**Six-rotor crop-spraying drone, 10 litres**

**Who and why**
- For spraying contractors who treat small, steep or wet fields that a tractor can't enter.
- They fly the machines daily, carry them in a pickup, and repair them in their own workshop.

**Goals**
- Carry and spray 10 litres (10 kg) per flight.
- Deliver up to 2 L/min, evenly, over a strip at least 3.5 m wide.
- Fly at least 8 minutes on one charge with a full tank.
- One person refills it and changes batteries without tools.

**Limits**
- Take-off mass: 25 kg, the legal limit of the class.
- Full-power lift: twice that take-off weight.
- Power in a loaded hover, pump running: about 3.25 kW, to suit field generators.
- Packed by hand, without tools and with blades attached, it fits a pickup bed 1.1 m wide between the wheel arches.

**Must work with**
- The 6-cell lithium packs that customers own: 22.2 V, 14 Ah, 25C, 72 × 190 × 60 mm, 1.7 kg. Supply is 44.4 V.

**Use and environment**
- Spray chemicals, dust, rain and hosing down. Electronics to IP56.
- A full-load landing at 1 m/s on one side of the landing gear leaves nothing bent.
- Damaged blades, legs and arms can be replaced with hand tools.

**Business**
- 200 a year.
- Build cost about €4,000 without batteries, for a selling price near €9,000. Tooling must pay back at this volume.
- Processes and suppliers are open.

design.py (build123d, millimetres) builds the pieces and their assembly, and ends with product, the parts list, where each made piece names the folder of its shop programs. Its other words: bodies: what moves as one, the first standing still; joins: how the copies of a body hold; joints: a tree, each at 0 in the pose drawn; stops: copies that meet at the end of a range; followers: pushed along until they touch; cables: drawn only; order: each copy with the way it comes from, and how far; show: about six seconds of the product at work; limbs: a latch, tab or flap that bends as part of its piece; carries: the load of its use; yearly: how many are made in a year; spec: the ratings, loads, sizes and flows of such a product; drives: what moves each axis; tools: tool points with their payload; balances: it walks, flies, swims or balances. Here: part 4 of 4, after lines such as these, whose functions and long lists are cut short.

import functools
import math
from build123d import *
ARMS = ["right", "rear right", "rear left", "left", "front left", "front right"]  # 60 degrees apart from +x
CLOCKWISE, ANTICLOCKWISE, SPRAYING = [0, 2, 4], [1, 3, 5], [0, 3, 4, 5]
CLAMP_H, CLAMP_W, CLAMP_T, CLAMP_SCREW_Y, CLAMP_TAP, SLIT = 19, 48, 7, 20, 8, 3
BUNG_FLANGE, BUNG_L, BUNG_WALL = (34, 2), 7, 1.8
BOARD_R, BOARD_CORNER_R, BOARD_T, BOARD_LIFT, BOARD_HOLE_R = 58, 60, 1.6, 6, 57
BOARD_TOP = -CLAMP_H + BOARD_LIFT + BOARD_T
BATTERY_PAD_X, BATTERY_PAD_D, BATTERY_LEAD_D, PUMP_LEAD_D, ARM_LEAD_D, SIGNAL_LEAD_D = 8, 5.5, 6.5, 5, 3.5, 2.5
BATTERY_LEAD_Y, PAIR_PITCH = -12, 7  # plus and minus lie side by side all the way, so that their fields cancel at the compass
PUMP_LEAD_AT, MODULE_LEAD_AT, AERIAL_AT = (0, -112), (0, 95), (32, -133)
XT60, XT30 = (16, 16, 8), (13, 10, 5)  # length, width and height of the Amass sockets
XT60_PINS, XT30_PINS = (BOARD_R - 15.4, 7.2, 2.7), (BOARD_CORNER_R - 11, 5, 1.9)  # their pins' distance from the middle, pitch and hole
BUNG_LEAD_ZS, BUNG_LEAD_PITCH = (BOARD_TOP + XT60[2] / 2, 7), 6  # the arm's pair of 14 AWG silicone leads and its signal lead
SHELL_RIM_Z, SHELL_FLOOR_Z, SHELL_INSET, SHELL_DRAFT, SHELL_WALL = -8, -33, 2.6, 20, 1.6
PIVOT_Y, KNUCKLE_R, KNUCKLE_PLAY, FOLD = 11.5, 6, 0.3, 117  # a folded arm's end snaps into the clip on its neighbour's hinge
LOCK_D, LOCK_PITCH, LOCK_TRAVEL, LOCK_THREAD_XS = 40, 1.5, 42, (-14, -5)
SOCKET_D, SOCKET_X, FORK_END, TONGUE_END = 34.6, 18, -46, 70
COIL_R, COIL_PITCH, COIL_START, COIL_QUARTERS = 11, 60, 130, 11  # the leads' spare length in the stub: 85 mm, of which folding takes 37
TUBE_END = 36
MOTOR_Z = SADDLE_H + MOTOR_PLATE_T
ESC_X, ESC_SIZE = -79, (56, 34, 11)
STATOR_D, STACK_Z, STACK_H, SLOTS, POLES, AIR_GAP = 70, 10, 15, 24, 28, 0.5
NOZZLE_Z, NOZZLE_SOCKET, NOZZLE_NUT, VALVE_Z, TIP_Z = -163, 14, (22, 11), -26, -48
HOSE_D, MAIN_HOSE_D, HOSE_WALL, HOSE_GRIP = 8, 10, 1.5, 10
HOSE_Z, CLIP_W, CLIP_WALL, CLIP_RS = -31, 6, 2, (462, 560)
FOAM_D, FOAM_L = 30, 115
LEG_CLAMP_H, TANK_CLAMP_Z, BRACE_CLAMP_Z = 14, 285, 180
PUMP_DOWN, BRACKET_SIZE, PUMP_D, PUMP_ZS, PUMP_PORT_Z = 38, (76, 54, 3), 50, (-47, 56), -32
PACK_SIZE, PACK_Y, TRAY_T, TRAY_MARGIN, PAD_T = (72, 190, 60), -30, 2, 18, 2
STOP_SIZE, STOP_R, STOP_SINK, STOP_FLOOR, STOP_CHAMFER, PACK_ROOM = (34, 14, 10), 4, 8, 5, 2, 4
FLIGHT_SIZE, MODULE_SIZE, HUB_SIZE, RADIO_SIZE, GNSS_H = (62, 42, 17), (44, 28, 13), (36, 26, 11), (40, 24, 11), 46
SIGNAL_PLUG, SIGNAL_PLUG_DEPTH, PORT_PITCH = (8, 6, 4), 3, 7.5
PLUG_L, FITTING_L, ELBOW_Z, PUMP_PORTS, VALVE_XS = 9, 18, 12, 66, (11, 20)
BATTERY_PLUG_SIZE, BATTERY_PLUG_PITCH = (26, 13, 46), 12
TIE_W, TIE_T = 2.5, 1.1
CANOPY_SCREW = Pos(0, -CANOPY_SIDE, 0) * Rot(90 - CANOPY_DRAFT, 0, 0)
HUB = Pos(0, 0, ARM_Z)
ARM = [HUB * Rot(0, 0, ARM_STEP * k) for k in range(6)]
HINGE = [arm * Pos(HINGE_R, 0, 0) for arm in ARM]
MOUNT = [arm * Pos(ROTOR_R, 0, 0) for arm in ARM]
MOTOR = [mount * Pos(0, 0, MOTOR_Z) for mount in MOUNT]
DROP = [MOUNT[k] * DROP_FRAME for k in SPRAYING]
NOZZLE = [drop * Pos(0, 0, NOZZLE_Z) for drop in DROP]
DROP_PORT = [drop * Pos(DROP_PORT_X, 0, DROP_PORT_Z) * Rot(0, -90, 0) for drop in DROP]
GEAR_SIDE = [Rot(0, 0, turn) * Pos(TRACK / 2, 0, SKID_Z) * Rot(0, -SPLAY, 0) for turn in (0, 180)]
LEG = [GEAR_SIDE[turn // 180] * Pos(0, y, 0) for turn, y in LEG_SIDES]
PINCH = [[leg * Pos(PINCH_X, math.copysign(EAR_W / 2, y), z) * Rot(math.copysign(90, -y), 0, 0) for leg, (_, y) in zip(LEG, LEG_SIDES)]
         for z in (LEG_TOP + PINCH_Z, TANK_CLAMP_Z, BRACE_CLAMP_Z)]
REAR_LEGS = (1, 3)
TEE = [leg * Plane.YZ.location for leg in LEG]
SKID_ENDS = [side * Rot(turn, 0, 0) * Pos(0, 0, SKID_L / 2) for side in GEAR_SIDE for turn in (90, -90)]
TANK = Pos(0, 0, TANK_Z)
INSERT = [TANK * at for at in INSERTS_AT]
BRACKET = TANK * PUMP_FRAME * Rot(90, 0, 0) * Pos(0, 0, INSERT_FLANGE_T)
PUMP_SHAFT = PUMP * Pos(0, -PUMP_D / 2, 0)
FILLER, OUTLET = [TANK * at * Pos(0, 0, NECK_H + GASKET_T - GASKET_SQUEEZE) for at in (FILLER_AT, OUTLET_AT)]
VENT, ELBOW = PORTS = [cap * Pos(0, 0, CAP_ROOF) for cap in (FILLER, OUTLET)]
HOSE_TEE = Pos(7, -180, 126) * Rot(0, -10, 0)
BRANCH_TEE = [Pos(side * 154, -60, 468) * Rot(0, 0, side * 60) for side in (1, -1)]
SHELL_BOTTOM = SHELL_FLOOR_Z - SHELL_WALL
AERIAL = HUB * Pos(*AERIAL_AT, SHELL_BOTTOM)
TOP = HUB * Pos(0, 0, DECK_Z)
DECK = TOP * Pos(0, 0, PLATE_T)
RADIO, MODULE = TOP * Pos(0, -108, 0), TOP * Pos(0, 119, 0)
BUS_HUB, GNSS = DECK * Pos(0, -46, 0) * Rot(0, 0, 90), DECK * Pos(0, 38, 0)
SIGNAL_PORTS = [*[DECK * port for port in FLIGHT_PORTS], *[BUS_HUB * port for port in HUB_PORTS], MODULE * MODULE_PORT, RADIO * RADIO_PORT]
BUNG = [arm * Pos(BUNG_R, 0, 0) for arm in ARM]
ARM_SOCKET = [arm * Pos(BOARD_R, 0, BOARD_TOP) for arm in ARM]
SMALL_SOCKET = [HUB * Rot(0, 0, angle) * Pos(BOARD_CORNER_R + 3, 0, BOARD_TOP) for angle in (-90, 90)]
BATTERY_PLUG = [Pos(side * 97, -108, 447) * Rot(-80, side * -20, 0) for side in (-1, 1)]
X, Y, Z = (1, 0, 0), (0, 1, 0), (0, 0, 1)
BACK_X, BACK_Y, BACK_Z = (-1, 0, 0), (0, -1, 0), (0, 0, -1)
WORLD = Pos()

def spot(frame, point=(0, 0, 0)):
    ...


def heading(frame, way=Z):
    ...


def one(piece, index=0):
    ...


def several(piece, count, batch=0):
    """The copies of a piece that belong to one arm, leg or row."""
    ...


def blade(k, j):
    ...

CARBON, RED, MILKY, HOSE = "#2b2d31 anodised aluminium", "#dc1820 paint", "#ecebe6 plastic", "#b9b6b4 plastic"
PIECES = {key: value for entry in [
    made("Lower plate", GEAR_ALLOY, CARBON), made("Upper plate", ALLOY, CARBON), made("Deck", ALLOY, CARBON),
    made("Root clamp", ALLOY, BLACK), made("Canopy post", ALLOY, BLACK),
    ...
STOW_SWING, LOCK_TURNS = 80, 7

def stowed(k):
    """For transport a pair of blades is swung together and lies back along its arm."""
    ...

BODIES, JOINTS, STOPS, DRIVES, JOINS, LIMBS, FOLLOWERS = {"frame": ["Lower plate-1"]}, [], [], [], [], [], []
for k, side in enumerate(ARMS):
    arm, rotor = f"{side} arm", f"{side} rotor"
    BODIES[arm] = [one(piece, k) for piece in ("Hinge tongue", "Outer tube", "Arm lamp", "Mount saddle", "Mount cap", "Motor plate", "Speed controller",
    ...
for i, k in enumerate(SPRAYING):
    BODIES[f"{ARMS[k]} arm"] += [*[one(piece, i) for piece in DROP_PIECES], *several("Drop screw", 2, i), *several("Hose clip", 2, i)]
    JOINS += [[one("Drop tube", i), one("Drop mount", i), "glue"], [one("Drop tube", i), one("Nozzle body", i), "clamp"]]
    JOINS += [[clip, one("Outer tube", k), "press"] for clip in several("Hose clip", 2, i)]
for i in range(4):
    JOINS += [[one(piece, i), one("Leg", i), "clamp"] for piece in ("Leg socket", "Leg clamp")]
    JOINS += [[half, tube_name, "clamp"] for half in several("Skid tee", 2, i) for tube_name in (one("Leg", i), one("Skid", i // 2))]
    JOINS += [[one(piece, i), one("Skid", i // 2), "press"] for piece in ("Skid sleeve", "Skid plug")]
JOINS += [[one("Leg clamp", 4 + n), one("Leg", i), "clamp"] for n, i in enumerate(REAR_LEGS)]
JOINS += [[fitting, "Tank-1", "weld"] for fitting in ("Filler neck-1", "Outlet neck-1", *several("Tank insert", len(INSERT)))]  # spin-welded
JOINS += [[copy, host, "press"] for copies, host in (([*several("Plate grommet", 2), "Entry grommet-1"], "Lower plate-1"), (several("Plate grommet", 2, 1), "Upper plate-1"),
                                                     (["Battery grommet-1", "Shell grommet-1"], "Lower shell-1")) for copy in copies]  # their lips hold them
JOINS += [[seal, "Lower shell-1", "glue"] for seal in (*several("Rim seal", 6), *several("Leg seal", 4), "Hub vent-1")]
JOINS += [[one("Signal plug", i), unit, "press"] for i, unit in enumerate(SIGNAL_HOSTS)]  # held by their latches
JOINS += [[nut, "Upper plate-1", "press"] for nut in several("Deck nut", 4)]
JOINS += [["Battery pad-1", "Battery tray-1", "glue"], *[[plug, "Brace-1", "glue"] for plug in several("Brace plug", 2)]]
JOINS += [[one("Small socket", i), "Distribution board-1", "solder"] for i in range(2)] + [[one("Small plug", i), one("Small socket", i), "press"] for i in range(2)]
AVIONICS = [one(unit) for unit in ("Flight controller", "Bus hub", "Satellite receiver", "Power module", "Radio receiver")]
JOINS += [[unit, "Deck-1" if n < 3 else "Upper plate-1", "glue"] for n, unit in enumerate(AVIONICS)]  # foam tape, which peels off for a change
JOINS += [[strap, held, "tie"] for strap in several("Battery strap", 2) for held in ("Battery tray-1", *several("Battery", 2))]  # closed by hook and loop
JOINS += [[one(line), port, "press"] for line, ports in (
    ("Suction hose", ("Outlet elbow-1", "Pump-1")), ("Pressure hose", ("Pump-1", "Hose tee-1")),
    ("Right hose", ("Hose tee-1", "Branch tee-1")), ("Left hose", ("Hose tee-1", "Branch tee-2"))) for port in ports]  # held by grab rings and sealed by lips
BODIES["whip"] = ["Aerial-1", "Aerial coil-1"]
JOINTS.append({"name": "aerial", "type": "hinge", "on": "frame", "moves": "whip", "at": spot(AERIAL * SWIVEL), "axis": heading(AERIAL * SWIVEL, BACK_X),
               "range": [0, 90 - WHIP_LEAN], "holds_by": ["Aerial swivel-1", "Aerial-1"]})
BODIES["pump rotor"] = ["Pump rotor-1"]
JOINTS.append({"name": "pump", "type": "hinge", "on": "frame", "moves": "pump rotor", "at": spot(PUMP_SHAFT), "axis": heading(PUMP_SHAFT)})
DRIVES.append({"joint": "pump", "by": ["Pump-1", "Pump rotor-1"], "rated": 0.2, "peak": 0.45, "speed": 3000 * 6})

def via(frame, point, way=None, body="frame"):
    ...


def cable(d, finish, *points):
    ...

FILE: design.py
def through_arm(k, bung_y, bung_z, quarters, y, z):
    """A lead's way through the bung, in an open coil along the stub, which gives what the fold takes and draws it back, and through the hinge past both cross bolts."""
    arm, lead, start = f"{ARMS[k]} arm", COIL_PITCH / (2 * math.pi * COIL_R), math.degrees(math.atan2(bung_z, bung_y))
    coil = [via(ARM[k] * Pos(COIL_START + COIL_PITCH * n / 4, 0, 0) * Rot(start + 90 * n, 0, 0), (0, COIL_R, 0), (lead, 0, 1 if n else 0.5))
            for n in range(quarters + 1)]
    return [*[via(BUNG[k], (x, bung_y, bung_z), X) for x in (-BUNG_FLANGE[1] - TIE_W, BUNG_L)], *coil,
            via(HINGE[k], (FORK_END, y, z), X), via(HINGE[k], (-SOCKET_X, y, z), X),
            via(HINGE[k], (SOCKET_X, y, z), X, arm), via(HINGE[k], (TONGUE_END + 20, y, z), X, arm), via(MOUNT[k], (-150, y, z), X, arm)]


def signal_end(n, way=X):
    return via(SIGNAL_PORTS[n], (SIGNAL_PLUG[0] - SIGNAL_PLUG_DEPTH, 0, 0), way)


def paired(side, pole, *stations):
    """One lead of a pair that lies flat along stations (x, y, z, heading, fall), on the right (1) or the left (-1); pole 1 is the outer lead."""
    frames = [Pos(side * x, y, z) * Rot(0, 0, 90 + side * (turn - 90)) * Rot(0, fall, 0) for x, y, z, turn, fall in stations]
    return [via(frame, (0, side * pole * PAIR_PITCH / 2, 0), X) for frame in frames]


def plug_end(side, pole, end):
    return via(BATTERY_PLUG[side > 0], (side * pole * BATTERY_PLUG_PITCH / 2, 0, end * BATTERY_PLUG_SIZE[2] / 2), BACK_Z)


def backward(points):
    return [[body, at, [-v for v in way]] for body, at, way in points[::-1]]


BLACK_LEAD, RED_LEAD, GREY_LEAD = "black rubber", "#b02018 rubber", "#9a9a9a plastic"
CABLES = []
for k, side in enumerate(ARMS):
    arm = f"{side} arm"
    half, turn = Rot(0, 0, 180 * (k in (2, 3, 4))) * HUB, (k + 1) % 3 - 1  # turn: the arm lies ahead of its socket, or to its left or right
    down = [via(half, (55, turn * 18, 30), (0.5, turn, -0.1)), via(half, (44, turn * 44, 23), (-0.3, turn, -0.6))] if turn else [via(half, (58, 0, 21), (1, 0, -1))]
    CABLES += [cable(ARM_LEAD_D, colour, via(ARM_SOCKET[k], (PLUG_L, pole * XT60_PINS[1] / 2, XT60[2] / 2), X),
                     *through_arm(k, pole * BUNG_LEAD_PITCH / 2, BUNG_LEAD_ZS[0], COIL_QUARTERS, -6.5, -2 - pole * BUNG_LEAD_PITCH / 2),
                     via(MOUNT[k], (-77 + pole * 5, -2, MOTOR_Z), (1, 0, 0.8), arm)) for pole, colour in ((1, RED_LEAD), (-1, BLACK_LEAD))]
    CABLES += [cable(SIGNAL_LEAD_D, GREY_LEAD, signal_end(2 + turn + 5 * (k in (2, 3, 4))), *down, *through_arm(k, 0, BUNG_LEAD_ZS[1], COIL_QUARTERS + 1, -4.5, 4),
                     via(MOUNT[k], (-88, 3.5, MOTOR_Z), (1, 0, 1), arm)),
               cable(2, RED_LEAD, via(MOUNT[k], (-80, 4, MOTOR_Z), (0.4, 0, -1), arm), via(MOUNT[k], (-55, 3, 3), X, arm), via(MOUNT[k], (TUBE_END - 12, 0, 0), X, arm))]
    CABLES += [cable(2.5, BLACK_LEAD, via(MOTOR[k], (ESC_X + ESC_SIZE[0] / 2, y, 2.5), X, arm), via(MOTOR[k], (-38, y, 2.5), X, arm),
                     via(MOTOR[k], (-27, y, STACK_Z - 2.5), (1, 0, 1), arm)) for y in (-3.2, 0, 3.2)]
UNDER_HUB = [(34, -22, 457, -15, 0), (70, -46, 457, -50, 5)]
BEFORE_PACK = [(101, -156, 428, -125, 35), (68, -172, 412, 178, 10), (40, -170, 409, 170, 0), (13, -143, 409, 95, 0)]
for s, colour in ((1, RED_LEAD), (-1, BLACK_LEAD)):
    CABLES.append(cable(BATTERY_LEAD_D, colour, via(HUB, (s * BATTERY_PAD_X, BATTERY_LEAD_Y, BOARD_TOP - BOARD_T), (-s * 0.3, 0, -1)),
                        *[via(HUB, (s * PAIR_PITCH / 2, BATTERY_LEAD_Y, z), BACK_Z) for z in (SHELL_FLOOR_Z + 3, SHELL_BOTTOM - 1.5)],
                        *paired(s, 1, *UNDER_HUB), plug_end(s, 1, 1)))
    CABLES += [cable(BATTERY_LEAD_D, BLACK_LEAD, plug_end(s, pole, -1), *paired(s, pole, *BEFORE_PACK, (12, PACK_Y - PACK_SIZE[1] / 2, 409, 90, 0))) for pole in (1, -1)]
CABLES += [
    cable(BATTERY_LEAD_D, BLACK_LEAD, *backward([*paired(-1, -1, *UNDER_HUB), plug_end(-1, -1, 1)]), via(WORLD, (0, -20, 466), X),
          *paired(1, -1, *UNDER_HUB), plug_end(1, -1, 1)),  # the series link
    cable(PUMP_LEAD_D, "#4a4a4c rubber", via(PUMP_SHAFT, (1 - PUMP_D / 2, 0, 22), BACK_X), via(WORLD, (-58, -205, 252)), via(WORLD, (-72, -195, 198)),
          via(WORLD, (-22, -182, 152)), via(WORLD, (62, -150, 176)), via(WORLD, (120, -106, 224)), via(WORLD, (149, -102, 300)), via(WORLD, (138, -102, 400)),
          via(WORLD, (124, -104, 452)), via(WORLD, (90, -110, 470), BACK_X), via(WORLD, (22, -112, 461), BACK_X),
          via(HUB, (*PUMP_LEAD_AT, SHELL_BOTTOM - 1.5), Z), via(HUB, (*PUMP_LEAD_AT, -CLAMP_H + 2), Z),
          via(HUB, (0, -96, -1), Y), via(SMALL_SOCKET[0], (PLUG_L, 0, XT30[2] / 2), BACK_X)),
    cable(2, GREY_LEAD, via(HUB, (0, -96, -1), Y), via(HUB, (-10, -78, 10), (-0.5, 0.5, 1)), via(HUB, (-24, -68, 26), (-0.5, 0.7, 0.4)), signal_end(11, BACK_X)),
    cable(3.5, RED_LEAD, via(SMALL_SOCKET[1], (PLUG_L, 0, XT30[2] / 2), X), via(HUB, (*MODULE_LEAD_AT, CLAMP_H - 2), Z), via(TOP, (*MODULE_LEAD_AT, 2), Z),
          via(TOP, (-20, 94, 15)), via(TOP, (-40, 106, 10), Y), via(MODULE, (-MODULE_SIZE[0] / 2, 0, 7), X)),
    cable(3, GREY_LEAD, signal_end(12), via(DECK, (32, 62, 12)), via(DECK, (46, 27, 12), BACK_Y), signal_end(4, BACK_X)),
    cable(3, GREY_LEAD, signal_end(10), via(DECK, (-36, -38, 10), BACK_X), via(DECK, (-46, -26, 12), Y), signal_end(9, BACK_X)),
    cable(3, GREY_LEAD, signal_end(13), via(DECK, (32, -58, 12)), via(DECK, (46, -27, 12), Y), signal_end(0, BACK_X)),
    cable(3, BLACK_LEAD, via(GNSS, (-21, 0, GNSS_H - 8), BACK_X), via(DECK, (-38, 35, 28)), via(DECK, (-46, 25, 14)), signal_end(5, BACK_X)),
    cable(2, BLACK_LEAD, via(AERIAL, (0, 0, SHELL_WALL + 6), Z), via(TOP, (*AERIAL_AT, 2), Z), via(TOP, (34, -120, 10), Y), via(RADIO, (RADIO_SIZE[0] / 2, 0, 6), BACK_X))]
for i, k in enumerate(SPRAYING):
    arm, n = f"{ARMS[k]} arm", int(k in (3, 4))
    end = 1 if k in (0, 4) else -1
    CABLES.append(cable(HOSE_D, HOSE, via(BRANCH_TEE[n], (end * FITTING_L, 0, 0), (end, 0, 0)), via(ARM[k], (250, 0, HOSE_Z - 13), X),
                        via(HINGE[k], (FORK_END, 2, HOSE_Z - 6), X), *[via(ARM[k], (r, 0, HOSE_Z), X, arm) for r in CLIP_RS],
                        via(DROP_PORT[i], (0, 0, HOSE_D + FITTING_L), BACK_Z, arm)))


# ---- order of assembly

def put(copies, frame=None, way=Z, travel=60, **more):
    copies = [copies] if isinstance(copies, str) else copies
    return {"put": copies, **({"from": heading(frame, way), "travel": travel} if frame is not None else {}), **more}


def group(name, *steps):
    return {"group": name, "steps": list(steps)}


def arm_steps(k):
    """One arm is built on the bench, of motor, drive, hinge and tubes, then pushed into the hub and plugged in."""
    side, at = ARMS[k], ARM[k]
    bearings = [[one("Bearing outer ring", 2 * k + n), one("Bearing inner ring", 2 * k + n)] for n in range(2)]
    clips = [put(clip, at, X, 320) for clip in several("Hose clip", 2, SPRAYING.index(k))] if k in SPRAYING else []
    return [
        group(f"{side} bell", put(one("Motor bell", k)), put(one("Motor shaft", k), at, Z, 45)),
        group(f"{side} saddle", put(one("Mount saddle", k)), put(one("Saddle dowel", k), at, Z, 10)),
        group(f"{side} drive",
              put(one("Motor base", k)), put(bearings[0], at, BACK_Z, 20), put(one("Bearing spacer", k), at, Z, 25),
              put(one("Preload spring", k), at, Z, 15), put(bearings[1], at, Z, 20),
              put([one("Stator", k), one("Winding", k), one("Magnet ring", k)], at, Z, 35), put(f"@{side} bell", at, Z, 40),
              put(one("Shaft retainer", k), at, BACK_Z, 15), put(one("Retainer screw", k), at, BACK_Z, 20),
              put(one("Motor plate", k), at, BACK_Z, 15), put(f"@{side} saddle", at, BACK_Z, 15), put(several("Motor screw", 4, k), at, BACK_Z, 35),
              put(one("Speed controller", k), at, Z, 45), put(one("Controller cover", k), at, Z, 45), put(several("Cover screw", 2, k), at, BACK_Z, 30)),
        group(f"{side} sleeve", put(one("Lock sleeve", k)), put(one("Drag ring", k), at, X, 10)),
        group(f"{side} arm",
              put(one("Hinge fork", k)), put(one("Hinge tongue", k), at, X, 25), put(one("Disc spring", k), at, Y, 20), put(one("Pivot screw", k), at, Z, 40),
              put(one("Harness bush", 2 * k), at, BACK_X, 50), put(one("Harness bush", 2 * k + 1), at, X, 75),
              put(f"@{side} sleeve", at, X, 95), put(one("Fold clip", k), at, BACK_X, 85), put(one("Outer tube", k), at, X, 60), put(one("Arm stub", k), at, BACK_X, 35),
              put(one("Root collar", k), at, BACK_X, 100),
              *clips, put(one("Arm lamp", k), at, X, 20), put(one("Lead liner", k), at, Z, 15), put(f"@{side} drive", at, Z, 35),
              put(one("Mount cap", k), at, BACK_Z, 45), put(several("Mount screw", 4, k), at, BACK_Z, 45),
              # the drive's leads are drawn through the arm, plugs first, before the bolts cross it
              put([one("Clip bolt", k), one("Cross bolt", k)], at, Z, 55), put(several("Cross nut", 2, k), at, BACK_Z, 15)),
        put(f"@{side} arm", at, X, 80), put(one("Locating screw", k), at, BACK_Y, 15), put(one("Stub bung", k), at, BACK_X, BUNG_L + 2),
        put(one("Arm lead stop", k), in_place="tied"), put(one("Arm plug", k), at, X, 12)]


def propeller_steps(k):
    name, washers = f"{ARMS[k]} propeller", several("Blade washer", 4, k)
    return [group(name, put(one("Blade holder", k)), put(washers[::2], HUB, Z, 30),
                  put([blade(k, 0), blade(k, 1)], HUB, Z, 40), put(washers[1::2], HUB, Z, 25), put(several("Blade spring", 2, k), HUB, Z, 25),
                  put(one("Blade cap", k), HUB, Z, 25), put(several("Blade screw", 2, k), HUB, Z, 30)),
            put(f"@{name}", HUB, Z, 90), put(several("Holder screw", 2, k), HUB, Z, 45)]


def drop_steps(i):
    name = f"{ARMS[SPRAYING[i]]} drop tube"
    return [group(name, put(one("Drop mount", i)), put(one("Fitting seal", i), DROP_PORT[i], Z, 15), put(one("Drop fitting", i), DROP_PORT[i], Z, 20),
                  put(one("Drop tube", i), DROP[i], BACK_Z, 35),
                  put([one(piece, i) for piece in ("Nozzle body", "Valve cap", "Tip cap")], DROP[i], BACK_Z, 25)),
            put(f"@{name}", DROP[i], BACK_Z, 10), put(several("Drop screw", 2, i), DROP[i], BACK_Z, 75)]


def bolted(screw, nut, frame, length):
    return [put(screw, frame, Z, length + 5), put(nut, frame, BACK_Z, 12)]


def leg_steps(i):
    clamps = [one("Leg clamp", i)] + ([one("Leg clamp", 4 + REAR_LEGS.index(i))] if i in REAR_LEGS else [])
    return [put(one("Leg socket", i), LEG[i], BACK_Z, 35), put(several("Socket screw", 2, i), HUB, Z, 70), put(one("Leg", i), LEG[i], BACK_Z, 40),
            *bolted(one("Pinch screw", i), one("Pinch nut", i), PINCH[0][i], 20), *[put(clamp, LEG[i], BACK_Z, TANK_CLAMP_Z + 10) for clamp in clamps]]


def skid_steps(n):
    steps = [group(f"skid {n + 1}", put(one("Skid", n)),
                   *[put(one(piece, i), SKID_ENDS[i], Z, FOAM_L + 10) for i in (2 * n, 2 * n + 1) for piece in ("Skid sleeve", "Skid plug")])]
    steps += [put(one("Skid tee", 2 * i + 1), TEE[i], BACK_Z, 25) for i in (2 * n, 2 * n + 1)] + [put(f"@skid {n + 1}", TEE[2 * n], Z, 35)]
    for i in (2 * n, 2 * n + 1):
        steps += [put(one("Skid tee", 2 * i), TEE[i], Z, 25), put(one("Tee screw", 2 * i), TEE[i], Z, 25), put(one("Tee screw", 2 * i + 1), TEE[i], BACK_Z, 25),
                  *bolted(one("Tee bolt", i), one("Tee nut", i), TEE[i], 35)]
    return steps


ORDER = [
    put("Lower plate-1"), put([*several("Plate grommet", 2), "Entry grommet-1"], HUB, Z, 10), put(several("Canopy post", 2), HUB, Z, 10), put(several("Post screw", 2), HUB, BACK_Z, 15),
    put(several("Board pillar", 4), HUB, Z, 15), put(several("Shell pillar", 4), HUB, BACK_Z, 15),
    group("board", put("Distribution board-1"), put([*several("Arm socket", 6), *several("Small socket", 2)], HUB, Z, 10)),
    put("@board", HUB, Z, 50), put(several("Board screw", 4), HUB, Z, 50),
    *[put(one("Small plug", i), SMALL_SOCKET[i], X, 12) for i in range(2)],
    put(several("Root clamp", 6), HUB, Z, 45), put(several("Plate screw", 24), HUB, BACK_Z, 20),
    *[step for k in range(6) for step in arm_steps(k)],
    group("upper plate", put("Upper plate-1"), put(several("Deck nut", 4), HUB, BACK_Z, 10), put(several("Plate grommet", 2, 1), HUB, Z, 10)),
    put("@upper plate", HUB, Z, 50), put(several("Post screw", 2, 1), HUB, Z, 15),
    put(several("Plate screw", 12, 2), HUB, Z, 15), put(several("Clamp screw", 12), HUB, Z, 40),
    group("shell", put("Lower shell-1"), put(["Battery grommet-1", "Shell grommet-1", *several("Leg seal", 4)], HUB, BACK_Z, 10), put(several("Rim seal", 6), HUB, Z, 10),
          put("Hub vent-1", HUB, Z, 30), put(["Battery lead stop-1", "Pump lead stop-1"], in_place="tied"), put("Aerial jack-1", HUB, BACK_Z, 15), put("Aerial nut-1", HUB, Z, 30)),
    put("@shell", HUB, BACK_Z, 40), put(several("Shell screw", 4), HUB, BACK_Z, 15),
    *[step for i in range(4) for step in leg_steps(i)],
    group("pump", put(["Pump-1", "Pump rotor-1"]), put("Pump bracket-1", BRACKET, BACK_Z, 10), put(several("Pump screw", 4), BRACKET, BACK_Z, 15)),
    *[group(cap, put(one(cap)), put(one("Port seal", n), PORTS[n], Z, 10), put(one(fitting), PORTS[n], Z, 15), put(one("Port nut", n), PORTS[n], BACK_Z, 20))
      for n, (cap, fitting) in enumerate((("Filler cap", "Tank vent"), ("Outlet cap", "Outlet elbow")))],
    group("tank", put("Tank-1"), put("Filler neck-1", FILLER, Z, 10), put("Outlet neck-1", OUTLET, Z, 10),
          *[put(one("Tank insert", i), at, Z, 20) for i, at in enumerate(INSERT)],
          *[step for n in range(2) for step in (put(one("Tank rail", n), GEAR_SIDE[n], X, 15), put(several("Tank screw", 3, n), GEAR_SIDE[n], X, 20))],
          put("@pump", BRACKET, Z, 20), put(several("Tank screw", 10)[6:], BRACKET, Z, 60),
          put("Battery tray-1", TANK, Z, 50), put("Battery pad-1", TANK, Z, 50), put(several("Battery stop", 4), TANK, Z, 50), put(several("Stop screw", 4), TANK, Z, 60),
          put("Outlet strainer-1", OUTLET, Z, 35), put("@Outlet cap", OUTLET, Z, 25), put("Filler gasket-1", FILLER, Z, 10), put("@Filler cap", FILLER, Z, 25)),
    put("@tank", TANK, BACK_Z, 420),
    *[step for i in range(4) for step in bolted(one("Pinch screw", 4 + i), one("Pinch nut", 4 + i), PINCH[1][i], 20)],
    group("brace", put("Brace-1"), put("Brace plug-1", WORLD, X, 15), put("Brace plug-2", WORLD, BACK_X, 15)), put("@brace", WORLD, BACK_Z, 190),
    *[step for n, i in enumerate(REAR_LEGS) for step in bolted(one("Brace screw", n), one("Pinch nut", 8 + n), PINCH[2][i], 30)],
    *skid_steps(0), *skid_steps(1), *[step for i in range(4) for step in drop_steps(i)],
    put(["Suction hose-1", "Pressure hose-1"], in_place="threaded"), put("Hose tee-1", HOSE_TEE, Z, HOSE_GRIP + 2),
    put(["Right hose-1", "Left hose-1"], in_place="threaded"), put(several("Branch tee", 2), WORLD, Z, HOSE_GRIP + 2),
    put("Deck-1", HUB, Z, 20), put(several("Deck screw", 4), HUB, Z, 15), put(AVIONICS, HUB, Z, 50),
    *[put(one("Signal plug", i), port, X, SIGNAL_PLUG[0]) for i, port in enumerate(SIGNAL_PORTS)],
    put("Canopy-1", HUB, Z, 130), *[put(one("Canopy screw", n), Rot(0, 0, 180 * n) * CANOPY_SCREW, Z, 20) for n in range(2)],
    *[step for k in range(6) for step in propeller_steps(k)],
    *[put(pack, path=[[0, 0, STOP_SIZE[2]], [0, -300, 0]]) for pack in several("Battery", 2)],
    put(several("Battery strap", 2), in_place="threaded"),
    put(several("Battery plug", 2), WORLD, BACK_Y, 120),
    put(["Aerial swivel-1", "Aerial-1", "Aerial coil-1"], WORLD, BACK_Y, 60)]


def spin(turns):
    return {**{f"{side} spin": 360 * turns * (-1 if k in CLOCKWISE else 1) for k, side in enumerate(ARMS)}, "pump": 180 * turns}


def on_all(joint, value):
    return {f"{side} {joint}": value for side in ARMS}


def unscrewed(turns):
    return {**on_all("lock.turn", 360 * turns), **on_all("lock.slide", LOCK_PITCH * turns)}


STOWED = {joint: spin(7).get(joint, 0) + value for k in range(6) for joint, value in stowed(k).items()}

product = {
    "name": "Agricultural spraying hexacopter, 10 litres",
    "yearly": 200,
    "pieces": PIECES,
    "bodies": BODIES,
    "joins": JOINS,
    "joints": JOINTS,
    "stops": STOPS,
    "limbs": LIMBS,
    "followers": FOLLOWERS,
    "drives": DRIVES,
    "tools": [{"on": "Tank-1", "at": spot(TANK), "payload_kg": 10}],
    "balances": True,
    "cables": CABLES,
    "order": ORDER,
    "show": [{"move": spin(1), "seconds": 0.7}, {"move": spin(6), "seconds": 2, "steady": True}, {"move": spin(7), "seconds": 0.7},
             {"move": {**unscrewed(LOCK_TURNS), **STOWED}, "seconds": 0.8}, {"move": on_all("lock.slide", LOCK_TRAVEL), "seconds": 0.3},
             {"move": on_all("fold", FOLD), "seconds": 1.2}, {"move": on_all("fold", 0), "seconds": 1}, {"move": unscrewed(LOCK_TURNS), "seconds": 0.3},
             {"move": {**unscrewed(0), **on_all("swing A", 0), **on_all("swing B", 0)}, "seconds": 0.8}],
    "carries": [{"on": ["Tank-1"], "newtons": 100}],
    "spec": {"grams": 14900,
             "volts": 44.4, "watts": 3250,  # hovering with a full tank and the pump running
             "ip": 56,  # of the electronics: the hub is sealed at its rim, legs, arms and leads, and the speed controllers are potted; the motors run open, with coated coils
             "loads": [{"on": "Blade holder-1", "newtons": 82, "way": Z}],  # one rotor's share of twice the take-off weight
             "flows": [{"of": "water", "bar": 0, "in": spot(TANK), "out": spot(BRANCH_TEE[0], (FITTING_L - 2, 0, 0)), "bore": 4},
                       {"of": "water", "bar": 4.5, "in": spot(DROP_PORT[0], (0, 0, HOSE_D + FITTING_L - 2)), "out": spot(NOZZLE[0], (0, 0, TIP_Z - 19.5)), "bore": 1}]},
}
